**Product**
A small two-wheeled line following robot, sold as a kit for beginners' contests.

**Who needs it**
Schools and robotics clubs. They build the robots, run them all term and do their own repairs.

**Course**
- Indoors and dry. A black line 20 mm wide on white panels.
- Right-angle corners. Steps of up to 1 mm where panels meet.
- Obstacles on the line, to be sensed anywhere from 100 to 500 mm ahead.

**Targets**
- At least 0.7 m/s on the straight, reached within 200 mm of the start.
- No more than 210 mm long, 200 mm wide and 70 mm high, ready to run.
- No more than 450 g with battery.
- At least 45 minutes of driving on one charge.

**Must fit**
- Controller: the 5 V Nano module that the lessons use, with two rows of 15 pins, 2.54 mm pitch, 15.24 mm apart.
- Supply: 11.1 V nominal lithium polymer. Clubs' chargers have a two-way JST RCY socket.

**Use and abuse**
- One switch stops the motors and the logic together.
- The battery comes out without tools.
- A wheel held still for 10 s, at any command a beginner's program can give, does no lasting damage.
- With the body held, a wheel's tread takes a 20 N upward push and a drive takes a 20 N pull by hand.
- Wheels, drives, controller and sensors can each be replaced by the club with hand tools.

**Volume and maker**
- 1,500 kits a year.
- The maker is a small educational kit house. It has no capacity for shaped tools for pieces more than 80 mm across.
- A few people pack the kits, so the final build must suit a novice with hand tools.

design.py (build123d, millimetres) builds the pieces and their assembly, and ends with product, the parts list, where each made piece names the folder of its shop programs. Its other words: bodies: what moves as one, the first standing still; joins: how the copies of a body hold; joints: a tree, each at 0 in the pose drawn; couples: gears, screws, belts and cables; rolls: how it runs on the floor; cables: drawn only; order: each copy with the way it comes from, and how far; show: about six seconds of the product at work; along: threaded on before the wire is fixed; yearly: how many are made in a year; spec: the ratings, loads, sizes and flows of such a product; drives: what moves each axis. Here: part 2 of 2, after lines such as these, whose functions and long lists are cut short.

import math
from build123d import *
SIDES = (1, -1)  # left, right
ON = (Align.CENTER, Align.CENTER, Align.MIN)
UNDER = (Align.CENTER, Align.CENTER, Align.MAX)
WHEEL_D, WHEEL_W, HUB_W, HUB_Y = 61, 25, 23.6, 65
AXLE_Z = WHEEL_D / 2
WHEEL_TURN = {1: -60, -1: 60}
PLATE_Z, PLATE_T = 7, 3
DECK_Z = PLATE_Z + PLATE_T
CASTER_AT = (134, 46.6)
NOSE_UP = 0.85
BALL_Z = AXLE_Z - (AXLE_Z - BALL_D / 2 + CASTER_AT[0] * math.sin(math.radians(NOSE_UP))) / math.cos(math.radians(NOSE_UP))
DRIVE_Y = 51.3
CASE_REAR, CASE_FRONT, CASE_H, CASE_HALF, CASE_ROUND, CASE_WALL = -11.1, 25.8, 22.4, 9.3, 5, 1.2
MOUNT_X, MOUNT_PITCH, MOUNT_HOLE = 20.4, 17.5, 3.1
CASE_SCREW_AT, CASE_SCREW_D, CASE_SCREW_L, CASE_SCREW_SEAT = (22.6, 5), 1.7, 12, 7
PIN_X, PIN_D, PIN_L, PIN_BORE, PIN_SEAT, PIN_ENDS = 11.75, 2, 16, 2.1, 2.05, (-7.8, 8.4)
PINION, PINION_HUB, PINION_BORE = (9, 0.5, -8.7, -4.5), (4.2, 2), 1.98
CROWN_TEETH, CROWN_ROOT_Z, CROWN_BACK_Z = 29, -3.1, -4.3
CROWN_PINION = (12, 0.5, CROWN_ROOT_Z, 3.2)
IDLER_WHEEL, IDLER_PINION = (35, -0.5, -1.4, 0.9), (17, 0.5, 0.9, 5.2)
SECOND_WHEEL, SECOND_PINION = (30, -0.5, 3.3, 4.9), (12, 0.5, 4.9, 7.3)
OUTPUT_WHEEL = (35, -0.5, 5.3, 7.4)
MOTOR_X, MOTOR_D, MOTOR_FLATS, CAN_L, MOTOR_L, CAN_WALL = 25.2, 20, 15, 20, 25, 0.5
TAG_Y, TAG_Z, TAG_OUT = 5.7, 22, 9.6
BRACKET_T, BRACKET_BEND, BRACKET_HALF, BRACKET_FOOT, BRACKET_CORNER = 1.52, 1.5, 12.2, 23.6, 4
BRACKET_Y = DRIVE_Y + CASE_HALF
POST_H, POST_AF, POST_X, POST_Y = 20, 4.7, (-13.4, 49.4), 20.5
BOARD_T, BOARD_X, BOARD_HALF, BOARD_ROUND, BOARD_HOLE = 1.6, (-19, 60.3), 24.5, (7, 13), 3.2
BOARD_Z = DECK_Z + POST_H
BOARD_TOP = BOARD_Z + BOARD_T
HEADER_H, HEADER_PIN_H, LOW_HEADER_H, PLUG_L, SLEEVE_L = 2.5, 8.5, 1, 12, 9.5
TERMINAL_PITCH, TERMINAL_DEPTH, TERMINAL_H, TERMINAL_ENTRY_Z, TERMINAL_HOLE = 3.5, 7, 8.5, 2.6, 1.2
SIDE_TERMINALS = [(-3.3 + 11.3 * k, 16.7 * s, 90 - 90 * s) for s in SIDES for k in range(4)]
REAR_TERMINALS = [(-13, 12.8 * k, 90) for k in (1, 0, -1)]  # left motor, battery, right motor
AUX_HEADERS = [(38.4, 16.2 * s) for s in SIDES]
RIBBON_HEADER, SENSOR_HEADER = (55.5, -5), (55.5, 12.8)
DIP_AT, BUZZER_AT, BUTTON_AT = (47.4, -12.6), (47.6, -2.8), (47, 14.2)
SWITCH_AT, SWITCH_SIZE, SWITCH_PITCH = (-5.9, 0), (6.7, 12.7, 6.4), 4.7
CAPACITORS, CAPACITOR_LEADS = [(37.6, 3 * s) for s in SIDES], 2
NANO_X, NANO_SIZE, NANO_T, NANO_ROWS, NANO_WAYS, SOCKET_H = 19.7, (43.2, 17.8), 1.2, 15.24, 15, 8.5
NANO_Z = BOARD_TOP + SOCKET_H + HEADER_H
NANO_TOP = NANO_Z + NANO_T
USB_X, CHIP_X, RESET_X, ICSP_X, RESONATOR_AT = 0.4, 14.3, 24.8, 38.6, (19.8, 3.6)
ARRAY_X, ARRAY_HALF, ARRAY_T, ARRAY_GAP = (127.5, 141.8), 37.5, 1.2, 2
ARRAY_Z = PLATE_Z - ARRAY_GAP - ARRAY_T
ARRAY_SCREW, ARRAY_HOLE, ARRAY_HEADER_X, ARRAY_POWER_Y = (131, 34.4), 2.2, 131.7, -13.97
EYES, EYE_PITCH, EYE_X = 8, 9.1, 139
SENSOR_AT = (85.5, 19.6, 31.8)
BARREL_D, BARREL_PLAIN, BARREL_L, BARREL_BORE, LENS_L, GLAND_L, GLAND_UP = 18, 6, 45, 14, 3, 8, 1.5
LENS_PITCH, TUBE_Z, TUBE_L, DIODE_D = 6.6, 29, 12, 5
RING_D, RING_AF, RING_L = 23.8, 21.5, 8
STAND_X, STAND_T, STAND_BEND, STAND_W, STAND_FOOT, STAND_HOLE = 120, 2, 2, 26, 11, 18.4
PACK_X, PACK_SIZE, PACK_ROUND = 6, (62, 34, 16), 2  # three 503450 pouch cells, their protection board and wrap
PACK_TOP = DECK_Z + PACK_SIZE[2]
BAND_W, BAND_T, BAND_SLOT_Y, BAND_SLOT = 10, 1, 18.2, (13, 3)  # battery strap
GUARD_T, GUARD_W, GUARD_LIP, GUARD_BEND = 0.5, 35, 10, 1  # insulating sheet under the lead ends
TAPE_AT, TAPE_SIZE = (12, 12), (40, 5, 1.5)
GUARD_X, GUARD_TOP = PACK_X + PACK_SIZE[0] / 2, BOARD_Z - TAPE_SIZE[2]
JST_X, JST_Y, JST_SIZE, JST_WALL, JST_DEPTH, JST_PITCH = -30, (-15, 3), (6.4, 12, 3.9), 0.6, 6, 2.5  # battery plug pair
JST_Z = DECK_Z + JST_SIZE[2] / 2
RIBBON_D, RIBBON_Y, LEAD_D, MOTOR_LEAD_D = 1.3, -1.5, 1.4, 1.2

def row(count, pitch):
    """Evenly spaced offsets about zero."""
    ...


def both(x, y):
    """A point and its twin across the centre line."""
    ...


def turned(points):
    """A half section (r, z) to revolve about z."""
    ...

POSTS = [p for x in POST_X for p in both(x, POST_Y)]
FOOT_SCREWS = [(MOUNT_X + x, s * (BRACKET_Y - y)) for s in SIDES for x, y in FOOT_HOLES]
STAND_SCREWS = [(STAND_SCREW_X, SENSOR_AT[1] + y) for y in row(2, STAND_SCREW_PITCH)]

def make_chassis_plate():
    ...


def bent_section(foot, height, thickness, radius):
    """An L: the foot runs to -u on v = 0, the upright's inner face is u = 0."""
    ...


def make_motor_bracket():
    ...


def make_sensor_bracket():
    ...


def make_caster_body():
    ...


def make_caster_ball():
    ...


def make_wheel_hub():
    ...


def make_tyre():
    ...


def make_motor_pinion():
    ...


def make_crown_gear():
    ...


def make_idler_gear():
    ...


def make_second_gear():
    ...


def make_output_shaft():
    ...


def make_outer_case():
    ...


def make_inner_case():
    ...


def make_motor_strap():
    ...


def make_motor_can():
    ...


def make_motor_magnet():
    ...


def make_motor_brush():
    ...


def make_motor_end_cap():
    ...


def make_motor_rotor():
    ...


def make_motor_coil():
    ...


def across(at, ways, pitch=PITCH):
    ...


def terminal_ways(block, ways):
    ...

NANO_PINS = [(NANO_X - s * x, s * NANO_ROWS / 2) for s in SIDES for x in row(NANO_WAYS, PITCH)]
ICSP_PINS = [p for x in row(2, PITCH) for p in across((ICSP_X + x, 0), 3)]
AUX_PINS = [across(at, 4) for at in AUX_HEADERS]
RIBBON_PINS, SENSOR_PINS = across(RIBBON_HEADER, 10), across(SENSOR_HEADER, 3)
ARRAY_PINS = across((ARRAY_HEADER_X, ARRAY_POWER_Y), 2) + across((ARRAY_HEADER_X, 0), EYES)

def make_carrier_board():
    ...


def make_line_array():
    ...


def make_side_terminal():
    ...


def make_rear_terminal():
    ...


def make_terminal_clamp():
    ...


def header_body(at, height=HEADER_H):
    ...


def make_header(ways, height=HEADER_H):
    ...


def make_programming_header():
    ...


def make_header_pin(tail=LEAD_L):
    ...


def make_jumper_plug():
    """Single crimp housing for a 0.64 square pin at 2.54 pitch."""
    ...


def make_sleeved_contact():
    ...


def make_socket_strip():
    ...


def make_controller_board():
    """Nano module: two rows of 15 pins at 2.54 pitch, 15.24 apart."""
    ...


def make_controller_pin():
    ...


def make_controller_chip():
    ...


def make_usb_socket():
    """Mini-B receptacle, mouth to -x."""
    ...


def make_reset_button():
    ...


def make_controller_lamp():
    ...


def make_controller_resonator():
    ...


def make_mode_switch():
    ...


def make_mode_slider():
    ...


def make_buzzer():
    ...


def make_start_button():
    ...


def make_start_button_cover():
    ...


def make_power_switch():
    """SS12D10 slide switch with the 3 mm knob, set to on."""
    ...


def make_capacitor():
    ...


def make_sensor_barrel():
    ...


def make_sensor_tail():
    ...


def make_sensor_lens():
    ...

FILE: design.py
def make_sensor_carrier():
    """Keeps the emitter's light from the receiver."""
    with BuildPart() as carrier:
        with Locations((0, 0, TUBE_Z)):
            Cylinder(BARREL_BORE / 2, TUBE_L, align=ON)
        with Locations(*[(x, 0, TUBE_Z + TUBE_L) for x in row(2, LENS_PITCH)]):
            Hole(DIODE_D / 2, TUBE_L)
    return carrier.part


def make_sensor_diode():
    with BuildPart() as diode:
        Cylinder(DIODE_D / 2, 8, align=ON)
        fillet(diode.edges().sort_by(Axis.Z)[-1], DIODE_D / 2 - 0.3)
    return diode.part


def make_sensor_board():
    """Oscillator, amplifier and range trimmer."""
    with BuildPart() as board:
        with Locations((0, 0, 4)):
            Box(BARREL_BORE - 0.1, 1, TUBE_Z - 4, align=ON)
        with Locations((0, 1.2, 14)):
            Box(4, 1.5, 9, align=ON)
        with Locations((0, -3, 4)):
            Box(4.5, 5, 9.5, align=ON)
    return board.part


def make_ring_nut():
    with BuildPart() as nut:
        with BuildSketch():
            RegularPolygon(RING_AF / 2, 6, major_radius=False)
        extrude(amount=RING_L)
        revolve(turned([(0, 0), (RING_D / 2 - 0.2, 0), (RING_D / 2 - 0.2, RING_L - 1), (RING_AF / 2, RING_L), (0, RING_L)]), Axis.Z, mode=Mode.INTERSECT)
        with BuildSketch():
            Circle(RING_D / 2)
            with PolarLocations(RING_D / 2, 48):
                Rectangle(0.7, 0.7, rotation=45, mode=Mode.SUBTRACT)
        extrude(amount=RING_L / 2)
        Hole(BARREL_D / 2)
    return nut.part


def make_battery():
    with BuildPart() as pack:
        Box(*PACK_SIZE, align=ON)
        fillet(pack.edges(), PACK_ROUND)
    return pack.part


def make_battery_strap():
    """Goes over the pack and through two slots; its ends overlap under the plate, where a hand draws it tight or peels it open."""
    width, height = PACK_SIZE[1], PLATE_T + PACK_SIZE[2]
    with BuildPart() as strap:
        with BuildSketch(Plane.YZ) as loop:
            Rectangle(width, height, align=ON[1:])
            fillet(loop.vertices().group_by(Axis.Y)[-1], PACK_ROUND)
            inside = loop.sketch_local
            offset(amount=BAND_T)
            add(inside, mode=Mode.SUBTRACT)
            with Locations((0, -BAND_T)):
                Rectangle(width - 4, BAND_T, align=UNDER[1:])
        extrude(amount=BAND_W / 2, both=True)
    return strap.part


def make_battery_guard():
    """A roof between the pack and the carrier's lead ends, with a lip that stops the pack short of the ribbon; drawn lip up."""
    with BuildPart() as guard:
        extrude(Plane.XZ * bent_section(GUARD_X - BOARD_X[0], GUARD_LIP, GUARD_T, GUARD_BEND), GUARD_W / 2, both=True)
    return guard.part


def make_guard_tape():
    with BuildPart() as tape:
        Box(*TAPE_SIZE, align=ON)
    return tape.part


def plug_section(less):
    """Two-way housing across its length; one corner is cut off as the key."""
    with BuildSketch(Plane.ZX) as section:
        Rectangle(JST_SIZE[2] - 2 * JST_WALL - less, JST_SIZE[0] - 2 * JST_WALL - less)
        chamfer(section.vertices().group_by(Axis.X)[-1].sort_by(Axis.Y)[-1], 0.8)
    return section.sketch


def make_battery_plug():
    with BuildPart() as plug:
        extrude(plug_section(0), JST_Y[1] - JST_Y[0] - JST_SIZE[1] + JST_DEPTH)
    return plug.part


def make_battery_socket():
    with BuildPart() as socket:
        Box(*JST_SIZE, align=(Align.CENTER, Align.MIN, Align.CENTER))
        extrude(plug_section(0.02), JST_DEPTH, mode=Mode.SUBTRACT)
    return socket.part


# ---------------------------------------------------------------- fasteners

def make_pan_screw(d, length, head_d, head_h, pointed=False):
    tip = (0.1 * d, 0.8 * d) if pointed else (0.38 * d, 0.12 * d)
    with BuildPart() as screw:
        with BuildSketch(Plane.XZ):
            with BuildLine():
                Polyline((0.28 * head_d, head_h), (0, head_h), (0, -length), (tip[0], -length), (d / 2, tip[1] - length), (d / 2, 0), (head_d / 2, 0), (head_d / 2, 0.45 * head_h))
                TangentArc((head_d / 2, 0.45 * head_h), (0.28 * head_d, head_h), tangent=(0, 1))
            make_face()
        revolve(axis=Axis.Z)
        with BuildSketch(Plane.XZ):
            Polygon((-0.27 * head_d, head_h), (-0.08 * head_d, 0.3 * head_h), (0.08 * head_d, 0.3 * head_h), (0.27 * head_d, head_h), align=None)
        wing = extrude(amount=0.06 * head_d, both=True, mode=Mode.SUBTRACT)
        add(wing, rotation=(0, 0, 90), mode=Mode.SUBTRACT)
    return screw.part


def make_motor_screw():
    """M3 x 25; the low button head clears the wheel's rim."""
    with BuildPart() as screw:
        with BuildSketch(Plane.XZ):
            with BuildLine():
                Polyline((1.3, 1.65), (0, 1.65), (0, -25), (1.15, -25), (1.5, -24.65), (1.5, 0), (2.85, 0), (2.85, 0.35))
                RadiusArc((2.85, 0.35), (1.3, 1.65), -3.2)
            make_face()
        revolve(axis=Axis.Z)
        with BuildSketch(Plane.XY.offset(1.65)):
            RegularPolygon(1, 6, major_radius=False)
        extrude(amount=-1.1, mode=Mode.SUBTRACT)
    return screw.part


def make_nut(d, flats, height):
    corner = flats / 2 / math.cos(math.pi / 6)
    with BuildPart() as nut:
        with BuildSketch():
            RegularPolygon(corner, 6)
        extrude(amount=height)
        revolve(turned([(d / 2, 0), (0.48 * flats, 0), (corner + 0.05, height / 7), (corner + 0.05, 6 * height / 7), (0.48 * flats, height), (d / 2, height)]), Axis.Z, mode=Mode.INTERSECT)
    return nut.part


def make_post():
    with BuildPart() as pillar:
        with BuildSketch():
            RegularPolygon(POST_AF / 2, 6, major_radius=False)
            Circle(1.5, mode=Mode.SUBTRACT)
        extrude(amount=POST_H)
    return pillar.part


def make_array_spacer():
    with BuildPart() as spacer:
        Cylinder(2, ARRAY_GAP, align=ON)
        Hole(ARRAY_HOLE / 2)
    return spacer.part


def make_gear_pin():
    with BuildPart() as pin:
        Cylinder(PIN_D / 2, PIN_L, align=ON)
        chamfer(pin.edges().filter_by(GeomType.CIRCLE), 0.2)
    return pin.part


# ---------------------------------------------------------------- places

FLIP = Rot(180, 0, 0)
STANCE = Pos(0, 0, AXLE_Z) * Rot(0, -NOSE_UP, 0) * Pos(0, 0, -AXLE_Z)
DRIVE = {s: STANCE * Location(Plane((0, s * DRIVE_Y, AXLE_Z), x_dir=(1, 0, 0), z_dir=(0, s, 0))) for s in SIDES}
MOTOR = {s: DRIVE[s] * Location(Plane((MOTOR_X, 0, 0), x_dir=(0, 0, -1), z_dir=(1, 0, 0))) for s in SIDES}
WHEEL = {s: DRIVE[s] * Location((0, 0, HUB_Y - DRIVE_Y), WHEEL_TURN[s]) for s in SIDES}
SENSOR = STANCE * Location(Plane(SENSOR_AT, x_dir=(0, 1, 0), z_dir=(1, 0, 0)))


def gear_angles(output):
    """How the second, idler and crown gears and the pinion stand when each tooth meets a gap."""
    second = 180 + (180 - OUTPUT_WHEEL[0] * output) / SECOND_PINION[0]
    idler = (180 - SECOND_WHEEL[0] * (second - 180)) / IDLER_PINION[0]
    crown = 180 + (180 - IDLER_WHEEL[0] * idler) / CROWN_PINION[0]
    return {"second": second, "idler": idler, "crown": crown, "pinion": (180 + CROWN_TEETH * crown) / PINION[0]}


TURN = {s: gear_angles(WHEEL_TURN[s]) for s in SIDES}
ROTOR = {s: MOTOR[s] * Rot(0, 0, TURN[s]["pinion"]) for s in SIDES}


def place(at, turn=0):
    return STANCE * Location(at, turn)


def on(z, spots, turn=0):
    return [place((x, y, z), turn) for x, y in spots]


if __name__ == "__main__":
    bracket, hub, tyre, caster, ball = make_motor_bracket(), make_wheel_hub(), make_tyre(), make_caster_body(), make_caster_ball()
    inner_case, outer_case, strap, gear_pin = make_inner_case(), make_outer_case(), make_motor_strap(), make_gear_pin()
    pinion, crown, idler, second, output = make_motor_pinion(), make_crown_gear(), make_idler_gear(), make_second_gear(), make_output_shaft()
    can, end_cap, magnet, brush, rotor, coil = make_motor_can(), make_motor_end_cap(), make_motor_magnet(), make_motor_brush(), make_motor_rotor(), make_motor_coil()
    m3x6, m3x8, m3x25 = make_pan_screw(3, 6, 5.6, 2.4), make_pan_screw(3, 8, 5.6, 2.4), make_motor_screw()
    m2x8, case_screw = make_pan_screw(2, 8, 4, 1.6), make_pan_screw(CASE_SCREW_D, CASE_SCREW_L, 3.2, 1.4, pointed=True)
    m3_nut, m2_nut, pillar, spacer, ring_nut = make_nut(3, 5.5, 2.4), make_nut(2, 4, 1.6), make_post(), make_array_spacer(), make_ring_nut()
    side_terminal, rear_terminal, clamp = make_side_terminal(), make_rear_terminal(), make_terminal_clamp()
    aux_header, header_pin, short_pin, plug, sleeve = make_header(4), make_header_pin(), make_header_pin(ARRAY_T + 0.4), make_jumper_plug(), make_sleeved_contact()
    socket, nano_strip, nano_pin, lamp = make_socket_strip(), make_header(NANO_WAYS), make_controller_pin(), make_controller_lamp()
    slider, capacitor, diode, tape = make_mode_slider(), make_capacitor(), make_sensor_diode(), make_guard_tape()
    mounts = [DRIVE[s] * Pos(MOUNT_X, y) for s in SIDES for y in row(2, MOUNT_PITCH)]
    nano_rows, array_top = both(NANO_X, NANO_ROWS / 2), ARRAY_Z + ARRAY_T

    assembly = Compound(children=[
        place((0, 0, PLATE_Z)) * make_chassis_plate(),  # Chassis plate-1
        *[at * caster for at in on(0, both(*CASTER_AT))],  # Caster body
        *[at * ball for at in on(BALL_Z, both(*CASTER_AT))],  # Caster ball
        *[place((MOUNT_X, s * BRACKET_Y, DECK_Z), 90 - 90 * s) * bracket for s in SIDES],  # Motor bracket
        *[at * FLIP * m3x8 for at in on(PLATE_Z, FOOT_SCREWS + STAND_SCREWS)],  # Foot screw
        *[at * m3_nut for at in on(DECK_Z + BRACKET_T, FOOT_SCREWS) + on(DECK_Z + STAND_T, STAND_SCREWS, 90)],  # Nut
        *[at * Pos(0, 0, CASE_HALF + BRACKET_T) * m3x25 for at in mounts],  # Motor screw
        *[at * Pos(0, 0, -CASE_HALF) * FLIP * m3_nut for at in mounts],  # Nut
        *[DRIVE[s] * FLIP * inner_case for s in SIDES],  # Inner case
        *[DRIVE[s] * outer_case for s in SIDES],  # Outer case
        *[DRIVE[s] * Pos(x, y, CASE_SCREW_SEAT) * case_screw for s in SIDES for x, y in both(*CASE_SCREW_AT)],  # Case screw
        *[DRIVE[s] * Pos(PIN_X, 0, PIN_ENDS[0]) * gear_pin for s in SIDES],  # Gear pin
        *[DRIVE[s] * Rot(0, 0, WHEEL_TURN[s]) * output for s in SIDES],  # Output shaft
        *[DRIVE[s] * Location((PIN_X, 0, 0), TURN[s]["second"]) * second for s in SIDES],  # Second gear
        *[DRIVE[s] * Rot(0, 0, TURN[s]["idler"]) * idler for s in SIDES],  # Idler gear
        *[DRIVE[s] * Location((PIN_X, 0, 0), TURN[s]["crown"]) * crown for s in SIDES],  # Crown gear
        *[ROTOR[s] * pinion for s in SIDES],  # Motor pinion
        *[ROTOR[s] * rotor for s in SIDES],  # Motor rotor
        *[ROTOR[s] * Rot(0, 0, 120 * k) * coil for s in SIDES for k in range(3)],  # Motor coil
        *[MOTOR[s] * can for s in SIDES],  # Motor can
        *[MOTOR[s] * Rot(0, 0, turn) * magnet for s in SIDES for turn in (0, 180)],  # Motor magnet
        *[MOTOR[s] * end_cap for s in SIDES],  # Motor end cap
        *[MOTOR[s] * at * brush for s in SIDES for at in (Location(), Pos(0, 0, 2 * TAG_Z) * FLIP)],  # Motor brush
        *[MOTOR[s] * Pos(0, 0, MOTOR_L) * strap for s in SIDES],  # Motor strap
        *[WHEEL[s] * hub for s in SIDES],  # Wheel hub
        *[WHEEL[s] * tyre for s in SIDES],  # Tyre
        place((0, 0, ARRAY_Z)) * make_line_array(),  # Line array-1
        *[at * spacer for at in on(array_top, both(*ARRAY_SCREW))],  # Array spacer
        *[at * FLIP * m2x8 for at in on(ARRAY_Z, both(*ARRAY_SCREW))],  # Array screw
        *[at * m2_nut for at in on(DECK_Z, both(*ARRAY_SCREW))],  # Array nut
        place((0, 0, array_top)) * header_body(ARRAY_PINS[2:], LOW_HEADER_H),  # Array header-1
        place((0, 0, array_top)) * header_body(ARRAY_PINS[:2], LOW_HEADER_H),  # Array power header-1
        *[at * short_pin for at in on(array_top, ARRAY_PINS)],  # Array pin
        *[at * plug for at in on(array_top + LOW_HEADER_H, ARRAY_PINS) + on(BOARD_TOP + HEADER_H, RIBBON_PINS)],  # Jumper plug
        place((STAND_X, SENSOR_AT[1], DECK_Z)) * make_sensor_bracket(),  # Sensor bracket-1
        SENSOR * make_sensor_barrel(),  # Sensor barrel-1
        SENSOR * make_sensor_tail(),  # Sensor tail-1
        SENSOR * make_sensor_lens(),  # Sensor lens-1
        SENSOR * make_sensor_carrier(),  # Sensor carrier-1
        SENSOR * make_sensor_board(),  # Sensor board-1
        *[SENSOR * Pos(x, 0, TUBE_Z) * diode for x in row(2, LENS_PITCH)],  # Sensor diode
        SENSOR * Pos(0, 0, STAND_X - SENSOR_AT[0]) * FLIP * ring_nut,  # Ring nut-1
        SENSOR * Pos(0, 0, STAND_X + STAND_T - SENSOR_AT[0]) * ring_nut,  # Ring nut-2
        *[at * sleeve for at in on(BOARD_TOP + HEADER_H, SENSOR_PINS)],  # Sleeved contact
        place((PACK_X, 0, DECK_Z)) * make_battery(),  # Battery-1
        place((PACK_X, 0, PLATE_Z)) * make_battery_strap(),  # Battery strap-1
        place((GUARD_X, 0, GUARD_TOP)) * FLIP * make_battery_guard(),  # Battery guard-1
        *[at * tape for at in on(GUARD_TOP, both(*TAPE_AT))],  # Guard tape
        place((JST_X, JST_Y[0], JST_Z)) * make_battery_plug(),  # Battery plug-1
        place((JST_X, JST_Y[1] - JST_SIZE[1], JST_Z)) * make_battery_socket(),  # Battery socket-1
        *[at * pillar for at in on(DECK_Z, POSTS)],  # Post
        *[at * FLIP * m3x6 for at in on(PLATE_Z, POSTS)],  # Post screw
        *[at * m3x6 for at in on(BOARD_TOP, POSTS)],  # Post screw
        place((0, 0, BOARD_Z)) * make_carrier_board(),  # Carrier board-1
        *[place((x, y, BOARD_TOP), turn) * side_terminal for x, y, turn in SIDE_TERMINALS],  # Side terminal
        *[place((x, y, BOARD_TOP), turn) * rear_terminal for x, y, turn in REAR_TERMINALS],  # Rear terminal
        *[at * clamp for b in SIDE_TERMINALS for at in on(BOARD_TOP, terminal_ways(b, 3), b[2])],  # Terminal clamp
        *[at * clamp for b in REAR_TERMINALS for at in on(BOARD_TOP, terminal_ways(b, 2), b[2])],  # Terminal clamp
        *[at * aux_header for at in on(BOARD_TOP, AUX_HEADERS)],  # Spare header
        place((*RIBBON_HEADER, BOARD_TOP)) * make_header(10),  # Ribbon header-1
        place((*SENSOR_HEADER, BOARD_TOP)) * make_header(3),  # Sensor header-1
        *[at * header_pin for at in on(BOARD_TOP, RIBBON_PINS + SENSOR_PINS + AUX_PINS[0] + AUX_PINS[1])],  # Header pin
        place((*DIP_AT, BOARD_TOP)) * make_mode_switch(),  # Mode switch-1
        *[at * slider for at in on(BOARD_TOP + 4.4, across(DIP_AT, 3))],  # Mode slider
        place((*BUZZER_AT, BOARD_TOP)) * make_buzzer(),  # Buzzer-1
        place((*BUTTON_AT, BOARD_TOP)) * make_start_button(),  # Start button-1
        place((*BUTTON_AT, BOARD_TOP + 3.4)) * make_start_button_cover(),  # Start button cover-1
        place((*SWITCH_AT, BOARD_TOP)) * make_power_switch(),  # Power switch-1
        *[at * capacitor for at in on(BOARD_TOP, CAPACITORS)],  # Capacitor
        *[at * socket for at in on(BOARD_TOP, nano_rows)],  # Socket strip
        place((NANO_X, 0, NANO_Z)) * make_controller_board(),  # Controller-1
        *[at * nano_strip for at in on(NANO_Z - HEADER_H, nano_rows, 90)],  # Controller strip
        *[at * nano_pin for at in on(NANO_TOP, NANO_PINS)],  # Controller pin
        place((CHIP_X, 0, NANO_TOP), 45) * make_controller_chip(),  # Controller chip-1
        place((*RESONATOR_AT, NANO_TOP), 45) * make_controller_resonator(),  # Controller resonator-1
        place((USB_X, 0, NANO_TOP)) * make_usb_socket(),  # USB socket-1
        place((RESET_X, 0, NANO_TOP)) * make_reset_button(),  # Reset button-1
        *[at * lamp for x in (29.2, 32) for at in on(NANO_TOP, across((x, 0), 4, 2.2))],  # Controller lamp
        place((ICSP_X, 0, NANO_TOP)) * make_programming_header(),  # Programming header-1
        *[at * short_pin for at in on(NANO_TOP, ICSP_PINS)],  # Programming pin
    ])


# ---------------------------------------------------------------- the product

def copies(name, count, first=1):
    return [f"{name}-{k}" for k in range(first, first + count)]


def made(folder, material, finish, **more):
    return {"folder": folder, "material": material, "finish": finish, **more}


def bought(name, material, finish, grams, **more):
    return {"bought": name, "material": material, "finish": finish, "grams": grams, **more}


def thread(male, d, pitch, start, end):
    return {"male": male, "d": d, "pitch": pitch, "from": [0, 0, start], "to": [0, 0, end]}


def spot(frame, x=0, y=0, z=0):
    return [round(v, 4) for v in (frame * Pos(x, y, z)).position]


def heading(way):
    """A direction of the chassis, as it stands."""
    return [round(v, 6) for v in Vector(way).rotate(Axis.Y, -NOSE_UP)]


def put(names, way, travel):
    return {"put": [names] if isinstance(names, str) else names, "from": heading(way), "travel": travel}


UP, DOWN, AHEAD, BACK, LEFT, RIGHT = (0, 0, 1), (0, 0, -1), (1, 0, 0), (-1, 0, 0), (0, 1, 0), (0, -1, 0)
HANDS = [(1, 1, "left"), (2, -1, "right")]
YELLOW, BLACK, WHITE, GREEN = "#f2c811 plastic", "black plastic", "#f1ede4 plastic", "#23906a plastic"
MOTOR_UNIT = "brushed DC motor, 130 size, 6 to 12 V, knurled shaft; at 6 V 12000 rpm, 1.1 A stalled"
NANO_UNIT = "Arduino Nano V3 controller module, 5 V"
SENSOR_UNIT = "infrared obstacle sensor E18-D80NK, M18 x 1, 5 V 25 mA, NPN, 30 to 800 mm"
TERMINAL_UNIT = "PCB screw terminal block, 3.5 pitch, 10 A"
HEADER_UNIT = "pin header, 2.54 pitch, 3 A"
LOW_HEADER_UNIT = "low-profile pin header, 2.54 pitch, 3 A"
DIP_UNIT = "DIP switch, 3 ways, 24 V 25 mA"
BUTTON_UNIT = "tactile push button 6 x 6, 12 V 50 mA"

pieces = {
    "Chassis plate": made("chassis_plate", "acrylic", "#c8101a plastic"),
    "Motor bracket": made("motor_bracket", "steel DC01", "black paint"),
    "Sensor bracket": made("sensor_bracket", "acrylic", "clear"),
    "Battery guard": made("battery_guard", "PET", "clear", flexible=True),
    "Caster body": made("caster_body", "PP", "#ecd9de plastic"),
    "Wheel hub": made("wheel_hub", "ABS", YELLOW),
    "Tyre": made("tyre", "silicone", "#f23a30 rubber"),
    "Inner case": made("inner_case", "ABS", YELLOW),
    "Outer case": made("outer_case", "ABS", YELLOW),
    "Motor strap": made("motor_strap", "LDPE", "#d9d5d6 plastic", flexible=True),
    "Motor pinion": made("motor_pinion", "PA6", WHITE),
    "Crown gear": made("crown_gear", "acetal (POM)", WHITE),
    "Idler gear": made("idler_gear", "PA6", WHITE),
    "Second gear": made("second_gear", "acetal (POM)", WHITE),
    "Output shaft": made("output_shaft", "acetal (POM)", WHITE),
    "Carrier board": made("carrier_board", "FR4", "#d8261c plastic"),
    "Line array": made("line_array", "FR4", "#d8261c plastic"),
    "Caster ball": bought("acetal ball 9 mm", "acetal (POM)", "#ecd9de plastic", 0.55),
    "Motor can": bought(MOTOR_UNIT, "steel DC01", "zinc steel", 5.5),
    "Motor magnet": bought(MOTOR_UNIT, "ferrite", "dark grey plastic", 2),
    "Motor end cap": bought(MOTOR_UNIT, "PA6", BLACK, 0.9),
    "Motor brush": bought(MOTOR_UNIT, "phosphor bronze", "tin", 0.1),
    "Motor rotor": bought(MOTOR_UNIT, "steel", "steel", 5),
    "Motor coil": bought(MOTOR_UNIT, "copper", "copper", 0.6),
    # shut in between two blind sockets, so it is ordered closer in length than its standard asks
    "Gear pin": bought("dowel pin ISO 2338 2 x 16, length within +-0.1", "steel", "steel", 0.39),
    "Case screw": {"bought": "TAPPING 1.7x12"},
    "Motor screw": {"bought": "ISO7380 M3x25", "finish": "zinc steel"},
    "Foot screw": {"bought": "ISO7045 M3x8"},
    "Post screw": {"bought": "ISO7045 M3x6"},
    "Array screw": {"bought": "ISO7045 M2x8"},
    "Nut": {"bought": "ISO4032 M3"},
    "Array nut": {"bought": "ISO4032 M2"},
    "Array spacer": bought("nylon spacer 2.2 x 4 x 2", "PA6", WHITE, 0.02),
    "Post": bought("hexagon spacer M3 x 20, tapped through", "brass C360", "brass", 2, threads=[thread(False, 3, 0.5, 0, POST_H)]),
    "Sensor barrel": bought(SENSOR_UNIT, "ABS", "#f7ab14 plastic", 4.5, threads=[thread(True, BARREL_D, 1, BARREL_L, BARREL_PLAIN)]),
    "Sensor tail": bought(SENSOR_UNIT, "ABS", BLACK, 1.5),
    "Sensor lens": bought(SENSOR_UNIT, "PC", "#3a1430 plastic", 1.5),
    "Sensor carrier": bought(SENSOR_UNIT, "ABS", BLACK, 1.4),
    "Sensor board": bought(SENSOR_UNIT, "FR4", GREEN, 2),
    "Sensor diode": bought(SENSOR_UNIT, "epoxy", "#3a1430 plastic", 0.3),
    "Ring nut": bought("plastic ring nut M18 x 1", "ABS", BLACK, 1.4, threads=[thread(False, BARREL_D, 1, 0, RING_L)]),
    "Battery": bought("lithium polymer battery pack 11.1 V 800 mAh 5C, 3 cells 503450, with balancing protection board and thermistor", "lithium polymer", "#6e1014 plastic", 62),
    "Battery plug": bought("JST RCY plug, 2 ways, keyed, 3 A", "PA6", "#c8101a plastic", 0.3),
    "Battery socket": bought("JST RCY socket, 2 ways, keyed, 3 A", "PA6", "#c8101a plastic", 0.4),
    "Battery strap": bought("hook-and-loop battery strap 10 x 150, non-slip lining", "fabric", "black fabric", 0.8),
    "Guard tape": bought("double-sided foam tape 40 x 5 x 1.5", "foam", BLACK, 0.05),
    "Side terminal": bought(TERMINAL_UNIT, "PA6", GREEN, 0.5),
    "Rear terminal": bought(TERMINAL_UNIT, "PA6", GREEN, 0.35),
    "Terminal clamp": bought(TERMINAL_UNIT, "brass", "nickel", 0.35),
    "Spare header": bought(HEADER_UNIT, "PBT-GF30", BLACK, 0.1),
    "Ribbon header": bought(HEADER_UNIT, "PBT-GF30", BLACK, 0.25),
    "Sensor header": bought(HEADER_UNIT, "PBT-GF30", BLACK, 0.07),
    "Header pin": bought(HEADER_UNIT, "brass", "tin", 0.04),
    "Array header": bought(LOW_HEADER_UNIT, "PBT-GF30", BLACK, 0.08),
    "Array power header": bought(LOW_HEADER_UNIT, "PBT-GF30", BLACK, 0.02),
    "Array pin": bought(LOW_HEADER_UNIT, "brass", "tin", 0.04),
    "Jumper plug": bought("jumper wire plug with crimp contact, 2.54 pitch, 3 A", "PA6", BLACK, 0.15),
    "Sleeved contact": bought("crimp contact plug in a shrink sleeve, 2.54 pitch, 3 A", "PVC", "#3b8fe0 plastic", 0.12),
    "Socket strip": bought("socket strip, 15 contacts in a 16-way length, 2.54 pitch, 3 A", "PBT-GF30", BLACK, 1.3),
    "Mode switch": bought(DIP_UNIT, "PBT-GF30", "#e03428 plastic", 0.7),
    "Mode slider": bought(DIP_UNIT, "PBT-GF30", WHITE, 0.01),
    "Buzzer": bought("magnetic buzzer 9 mm, 5 V 30 mA", "PBT-GF30", "#e4e6e8 plastic", 0.8),
    "Start button": bought(BUTTON_UNIT, "PA6", BLACK, 0.2),
    "Start button cover": bought(BUTTON_UNIT, "stainless steel 304", "steel", 0.05),
    "Power switch": bought("slide switch SS12D10, 30 V 3 A", "PA6", "#77726a plastic", 1.2),
    "Capacitor": bought("electrolytic capacitor 100 uF 16 V, 5 x 7", "aluminium", "aluminium", 0.3),
    "Controller": bought(NANO_UNIT, "FR4", "#17487f plastic", 2.6),
    "Controller strip": bought(NANO_UNIT, "PBT-GF30", BLACK, 0.35),
    "Controller pin": bought(NANO_UNIT, "brass", "tin", 0.05),
    "Controller chip": bought(NANO_UNIT, "epoxy", BLACK, 0.15),
    "Controller resonator": bought(NANO_UNIT, "ceramic", "nickel", 0.02),
    "USB socket": bought(NANO_UNIT, "steel", "nickel", 0.8),
    "Reset button": bought(NANO_UNIT, "PA6", "#d8d8cc plastic", 0.1),
    "Controller lamp": bought(NANO_UNIT, "epoxy", WHITE, 0.01),
    "Programming header": bought(NANO_UNIT, "PBT-GF30", BLACK, 0.15),
    "Programming pin": bought(NANO_UNIT, "brass", "tin", 0.04),
}

bodies, joints, couples, drives, joins, order = {"chassis": ["Chassis plate-1"]}, [], [], [], [], []

for n, s, hand in HANDS:
    out, wheel = (0, s, 0), f"{hand} wheel"
    coils = copies("Motor coil", 3, 3 * n - 2)
    bodies |= {
        wheel: [f"Output shaft-{n}", f"Wheel hub-{n}", f"Tyre-{n}"],
        f"{hand} second gear": [f"Second gear-{n}"],
        f"{hand} idler gear": [f"Idler gear-{n}"],
        f"{hand} crown gear": [f"Crown gear-{n}"],
        f"{hand} rotor": [f"Motor rotor-{n}", f"Motor pinion-{n}", *coils],
        f"{hand} ball": [f"Caster ball-{n}"],
    }
    for name, at, axis in (("wheel", spot(DRIVE[s]), (0, 1, 0)), ("second gear", spot(DRIVE[s], PIN_X, 0, SECOND_WHEEL[3]), (0, 1, 0)), ("idler gear", spot(DRIVE[s]), (0, 1, 0)),
                           ("crown gear", spot(DRIVE[s], PIN_X), (0, 1, 0)), ("rotor", spot(MOTOR[s]), heading(AHEAD))):
        joints.append({"name": f"{hand} {name}", "type": "hinge", "on": "chassis", "moves": f"{hand} {name}", "at": at, "axis": axis})
    joints.append({"name": f"{hand} ball", "type": "ball", "on": "chassis", "moves": f"{hand} ball", "at": spot(STANCE, CASTER_AT[0], s * CASTER_AT[1], BALL_Z), "axis": (0, 1, 0)})
    couples += [
        {"follows": f"{hand} second gear", "drive": wheel, "ratio": -OUTPUT_WHEEL[0] / SECOND_PINION[0], "between": [f"Second gear-{n}", f"Output shaft-{n}"]},
        {"follows": f"{hand} idler gear", "drive": f"{hand} second gear", "ratio": -SECOND_WHEEL[0] / IDLER_PINION[0], "between": [f"Idler gear-{n}", f"Second gear-{n}"]},
        {"follows": f"{hand} crown gear", "drive": f"{hand} idler gear", "ratio": -IDLER_WHEEL[0] / CROWN_PINION[0], "between": [f"Crown gear-{n}", f"Idler gear-{n}"]},
        {"follows": f"{hand} rotor", "drive": f"{hand} crown gear", "ratio": s * CROWN_TEETH / PINION[0], "between": [f"Motor pinion-{n}", f"Crown gear-{n}"]},
    ]
    # at 6 V: 12000 rpm and 2.6 mN m stalled, through 48.4 to 1 at 64%; gears and plain bores run in silicone grease
    drives.append({"joint": wheel, "by": [f"Motor can-{n}", f"Motor rotor-{n}"], "rated": 0.03, "peak": 0.08, "speed": 1488})
    joins += [
        [f"Caster body-{n}", "Chassis plate-1", "press"],
        [f"Motor pinion-{n}", f"Motor rotor-{n}", "press"],
        [f"Motor strap-{n}", f"Outer case-{n}", "snap"],
        [f"Motor strap-{n}", f"Inner case-{n}", "snap"],
        [f"Wheel hub-{n}", f"Output shaft-{n}", "press"],
        [f"Tyre-{n}", f"Wheel hub-{n}", "press"],  # stretched on by hand, 2% under size
    ]
    order += [
        {"group": f"{hand} motor", "steps": [
            {"put": [f"Motor can-{n}", f"Motor end cap-{n}", f"Motor rotor-{n}", *coils, *copies("Motor magnet", 2, 2 * n - 1), *copies("Motor brush", 2, 2 * n - 1)]},
            put(f"Motor pinion-{n}", BACK, 12)]},
        {"group": f"{hand} gear motor", "steps": [
            {"put": [f"Inner case-{n}"]}, put(f"Gear pin-{n}", out, 20), put(f"Crown gear-{n}", out, 20), put(f"Idler gear-{n}", out, 20),
            put(f"@{hand} motor", out, 25), put(f"Second gear-{n}", out, 15), put(f"Output shaft-{n}", out, 35), put(f"Outer case-{n}", out, 25),
            put(copies("Case screw", 2, 2 * n - 1), out, 18), put(f"Motor strap-{n}", AHEAD, 30)]},
        {"group": f"{hand} road wheel", "steps": [{"put": [f"Wheel hub-{n}"]}, put(f"Tyre-{n}", out, 30)]},
    ]

clamps = [copies("Terminal clamp", 3, 3 * k + 1) for k in range(8)] + [copies("Terminal clamp", 2, 2 * k + 25) for k in range(3)]
terminals = [[block, *ways] for block, ways in zip(copies("Side terminal", 8) + copies("Rear terminal", 3), clamps)]
headers = [["Ribbon header-1", *copies("Header pin", 10)], ["Sensor header-1", *copies("Header pin", 3, 11)],
           ["Spare header-1", *copies("Header pin", 4, 14)], ["Spare header-2", *copies("Header pin", 4, 18)]]
array_headers = [["Array power header-1", *copies("Array pin", 2)], ["Array header-1", *copies("Array pin", EYES, 3)]]
controller_headers = [["Programming header-1", *copies("Programming pin", 6)],
                      *[[f"Controller strip-{k + 1}", *copies("Controller pin", NANO_WAYS, k * NANO_WAYS + 1)] for k in range(2)]]
leaded = ["Buzzer-1", "Power switch-1", *copies("Capacitor", 2), *copies("Socket strip", 2)]
controller = ["Controller-1", "Controller chip-1", "Controller resonator-1", "USB socket-1", "Reset button-1", *copies("Controller lamp", 8),
              *[name for unit in controller_headers for name in unit]]
joins += [[name, "Carrier board-1", "solder"] for name in [*leaded, "Mode switch-1", "Start button-1", *[lead for unit in terminals + headers for lead in unit[1:]]]]
joins += [[pin, "Line array-1", "solder"] for pin in copies("Array pin", 10)]
# plugs and sockets hold by their contact springs and pull off by hand
joins += [["Battery plug-1", "Battery socket-1", "press"]]
joins += [[plug_copy, pin, "press"] for plug_copy, pin in zip(copies("Jumper plug", 20) + copies("Sleeved contact", 3), copies("Array pin", 10) + copies("Header pin", 13))]
joins += [[pin, f"Socket strip-{1 + k // NANO_WAYS}", "press"] for k, pin in enumerate(copies("Controller pin", 2 * NANO_WAYS))]
joins += [[pin, unit[0], "press"] for unit in headers + array_headers + controller_headers for pin in unit[1:]]
joins += [["Battery strap-1", held, "tie"] for held in ("Chassis plate-1", "Battery-1")]
joins += [[tape_copy, stuck, "glue"] for tape_copy in copies("Guard tape", 2) for stuck in ("Carrier board-1", "Battery guard-1")]
# the plug pair lies on the tail, kept there by its four leads
joins += [["Battery socket-1", "Chassis plate-1", "rests"]]

order += [
    {"group": "array", "steps": [{"put": ["Line array-1"]}, *[put(unit, UP, 12) for unit in array_headers]]},
    {"group": "carrier", "steps": [
        {"put": ["Carrier board-1"]},
        *[put(unit, UP, 15) for unit in [leaded, ["Mode switch-1", *copies("Mode slider", 3)], ["Start button-1", "Start button cover-1"], *headers, *terminals]],
        put(copies("Guard tape", 2), DOWN, 10), put("Battery guard-1", DOWN, 10)]},
    {"put": ["Chassis plate-1"]},
    put(copies("Caster body", 2), DOWN, 15), put(copies("Caster ball", 2), DOWN, 10),
    put(copies("Array spacer", 2), DOWN, 10), put("@array", DOWN, 15), put(copies("Array screw", 2), DOWN, 12), put(copies("Array nut", 2), UP, 8),
    put(copies("Motor bracket", 2), UP, 20), put("Sensor bracket-1", UP, 20), put(copies("Foot screw", 8), DOWN, 15), put(copies("Nut", 8), UP, 10),
    *[step for n, s, hand in HANDS for step in (
        put(f"@{hand} gear motor", (0, -s, 0), 20), put(copies("Motor screw", 2, 2 * n - 1), (0, s, 0), 30), put(copies("Nut", 2, 7 + 2 * n), (0, -s, 0), 8))],
    put(copies("Post", 4), UP, 20), put(copies("Post screw", 4), DOWN, 10),
    {"put": ["Battery strap-1"], "in_place": "threaded"},
    put("@carrier", UP, 30), put(copies("Post screw", 4, 5), UP, 12), put(controller, UP, 15),
    {"group": "obstacle sensor", "steps": [
        {"put": ["Sensor barrel-1", "Sensor tail-1", "Sensor lens-1", "Sensor carrier-1", "Sensor board-1", *copies("Sensor diode", 2)]}, put("Ring nut-1", AHEAD, 25)]},
    put("@obstacle sensor", BACK, 15), put("Ring nut-2", AHEAD, 15),
    *[put(name, UP, 10) for name in copies("Jumper plug", 20) + copies("Sleeved contact", 3)],
    *[put(f"@{hand} road wheel", (0, s, 0), 15) for n, s, hand in HANDS],
    # the pack slides in last from the rear, on the bare plate and through the slack strap, which is then drawn tight
    put("Battery-1", BACK, 70), put("Battery socket-1", UP, 10), put("Battery plug-1", RIGHT, 10),
]


def wire(d, colour, *way):
    return {"d": d, "finish": f"{colour} plastic", "through": [["chassis", spot(STANCE, *at), heading(toward)] for at, toward in way]}


def ribbon_wire(k, colour):
    """Up from the array, back along the plate, folded under the carrier and over its front edge into the header."""
    (x0, y0), (x1, y1), flat_y = ARRAY_PINS[k], RIBBON_PINS[k], RIBBON_Y + row(10, RIBBON_D + 0.02)[k]
    z0, z1, deck = ARRAY_Z + ARRAY_T + LOW_HEADER_H + PLUG_L, BOARD_TOP + HEADER_H + PLUG_L, DECK_Z + RIBBON_D / 2 + 0.2
    bow_y = min(y0, flat_y + RIBBON_D)  # the left wires lean in, past the sensor bracket
    return wire(RIBBON_D, colour, ((x0, y0, z0 - 1.5), UP), ((x0 - 5, bow_y, z0 + 3.5), BACK), ((x0 - 20, (bow_y + flat_y) / 2, z0 - 2), (-1, (flat_y - bow_y) / 25, -0.5)),
                ((90, flat_y, deck), BACK), ((46.5, flat_y, deck), BACK), ((GUARD_X + 2, flat_y, deck + 7.5), UP), ((46.5, flat_y, deck + 15), AHEAD),
                ((58, (flat_y + y1) / 2 + 1, BOARD_Z - 2.5), (1, 0, 0.3)), ((x1 + 10, (flat_y + 3 * y1) / 4, BOARD_TOP + 7), UP),
                ((x1 + 4.5, y1, z1 + 3.2), BACK), ((x1, y1, z1 - 1.5), DOWN))


def sensor_lead(k, colour):
    (x, y), top = SENSOR_PINS[k], BOARD_TOP + HEADER_H + SLEEVE_L
    aside, above = [(-0.75, 0.45), (0, -0.85), (0.75, 0.45)][k]
    start = (SENSOR_AT[0] + 1 - GLAND_L, SENSOR_AT[1] + aside, SENSOR_AT[2] + GLAND_UP + above)
    return wire(LEAD_D, colour, (start, BACK), ((x + 13, (y + start[1]) / 2 + 1 + aside, top - 1.5 + above), (-1, -0.4, 1.1)), ((x + 5, y + 0.5, top + 5), (-1, -0.2, 0)), ((x, y, top), DOWN))


def motor_lead(s, upper, colour):
    """From a solder tag, in under the carrier's edge, back beside the battery bay, outside the rear post and up into its terminal."""
    way = 1 if upper else -1
    tag = (MOTOR_X + TAG_Z, s * (DRIVE_Y - TAG_OUT), AXLE_Z + way * TAG_Y)
    y, low, high = s * REAR_TERMINALS[0][1] + way * TERMINAL_PITCH / 2, BOARD_Z - 1.6 + 0.7 * way, BOARD_TOP + TERMINAL_ENTRY_Z
    if upper:
        bow = [(tag, (-0.3, -s, -0.3)), ((44, s * 33, 28), (-0.3, -0.7 * s, -0.8)), ((35, s * 23.5, 24.5), (-1, -0.5 * s, 0.1))]
    else:
        bow = [(tag, (0, -s, -0.3)), ((44, s * 30, 21.5), (-0.5, -s, -0.1)), ((35, s * 22.5, 22.5), (-1, -0.3 * s, 0.2))]
    # red takes the outer way of each terminal; on the right it is the lower lead, and rises behind the black one
    mouth, behind = REAR_TERMINALS[0][0] - TERMINAL_DEPTH / 2, BOARD_X[0] - (4.5 if s < 0 and not upper else 2.5)
    return wire(MOTOR_LEAD_D, colour, *bow, ((16, s * POST_Y, low), BACK), ((-2, s * POST_Y, low), BACK), ((POST_X[0], s * (POST_Y + 3.5), low), BACK),
                ((behind + 1, s * (POST_Y - 0.5), low), (-0.5, -s, 0.1)), ((behind, y + s * 1.2, BOARD_TOP), (0, -0.6 * s, 1)),
                ((mouth - 1, y, high), AHEAD), ((REAR_TERMINALS[0][0], y, high), AHEAD))


def pack_lead(s, colour):
    """From the pack's rear corner round into its plug."""
    start, x, z = PACK_X - PACK_SIZE[0] / 2 + 6, JST_X - s * JST_PITCH / 2, JST_Z + 2.5 + s
    return wire(LEAD_D, colour, ((start, -PACK_SIZE[1] / 2, z), RIGHT), (((start + x) / 2, JST_Y[0] - (start - x) / 2, (z + JST_Z) / 2), (-1, 0, -0.2)), ((x, JST_Y[0], JST_Z), LEFT))


def battery_lead(s, colour):
    """From the socket up the pack's rear face into the middle terminal; the socket lifts on it to let the pack out."""
    x, y, z, bend = JST_X - s * JST_PITCH / 2, s * TERMINAL_PITCH / 2, BOARD_TOP + TERMINAL_ENTRY_Z, 5
    mouth = REAR_TERMINALS[1][0] - TERMINAL_DEPTH / 2
    return wire(LEAD_D, colour, ((x, JST_Y[1], JST_Z), LEFT), ((x, JST_Y[1] + bend, JST_Z + bend), UP), ((mouth - 10 - s / 2, y + 3.2 - s / 2, PACK_TOP + 0.5), (0.45, -0.6, 1)),
                ((mouth, y, z), AHEAD), ((REAR_TERMINALS[1][0], y, z), AHEAD))


# Rails
#   VM   battery, 11.1 V (12.6 full), 0.7 A at the rated torque, 2.7 A peak: keyed 3 A plug, middle rear terminal, resettable fuse
#        (holds 1.5 A, trips at 3 A), 3 A power switch; a diode trips the fuse if the terminal is wired the wrong way round
#   +5V  AP63205 step-down converter from VM, 0.19 A of its 2 A, 0.1 W lost: controller, line array, obstacle sensor, buzzer, side terminals
# Loads and inputs
#   Each motor (5.45 ohm, 6 to 12 V, 0.5 A rated) has a DRV8871 MOSFET bridge that bears 3.6 A and chops at 1.28 A, whatever the program does.
#   The bridge loses 0.2 W at the rated current and 1.1 W at its limit, where the motor's own resettable fuse (holds 0.55 A, trips at 1.1 A) opens.
#   One PWM line drives forward and the other back; both low is coast, both high brake. 6 V and 250 rpm is about 60% duty.
#   The right gear motor is the left one turned over, so it is wired the other way round.
#   left motor                   D3 forward, D11 back, left rear terminal: red on OUT1 (outer way), black on OUT2
#   right motor                  D9 forward, D10 back, right rear terminal: red on OUT2 (outer way), black on OUT1
#   line array, 0.09 A           A0 to A7, ten-wire ribbon (black ground, white 5 V)
#   obstacle sensor, 0.025 A     D12, three leads (blue ground, brown 5 V, black signal)
#   start button D8, mode switch D2, D4 and D7, buzzer D13: on the carrier
#   The power switch is the stop: it cuts the bridges and the logic together. There are no brakes or encoders.
RIBBON_COLOURS = ["#161616", "#f4f4f4", "#b9b7b0", "#5b2f9e", "#1560d0", "#12a878", "#f0d020", "#f58220", "#e02020", "#7d4636"]
cables = [
    *[ribbon_wire(k, colour) for k, colour in enumerate(RIBBON_COLOURS)],
    *[sensor_lead(k, colour) for k, colour in enumerate(("#1560d0", "#6d3420", "#161616"))],
    *[motor_lead(s, upper, "#e02020" if upper == (s > 0) else "#161616") for s in SIDES for upper in (True, False)],
    *[lead(s, colour) for lead in (pack_lead, battery_lead) for s, colour in ((-1, "#e02020"), (1, "#161616"))],
]

product = {
    "name": "Two-wheel line following robot",
    "yearly": 1500,
    "pieces": pieces,
    "bodies": bodies,
    "joins": joins,
    "joints": joints,
    "couples": couples,
    "drives": drives,
    "rolls": {"along": AHEAD, "wheels": [["left wheel", "Tyre-1"], ["right wheel", "Tyre-2"], ["left ball.turn", "Caster ball-1"], ["right ball.turn", "Caster ball-2"]]},
    "cables": cables,
    "order": order,
    "show": [{"move": {"roll": 60}, "seconds": 1}, {"move": {"roll": 380}, "seconds": 2.5, "steady": True}, {"move": {"roll": 420}, "seconds": 1}, {"move": {"roll": 300}, "seconds": 1.5}],
    "spec": {"grams": 375, "volts": 11.1},
}
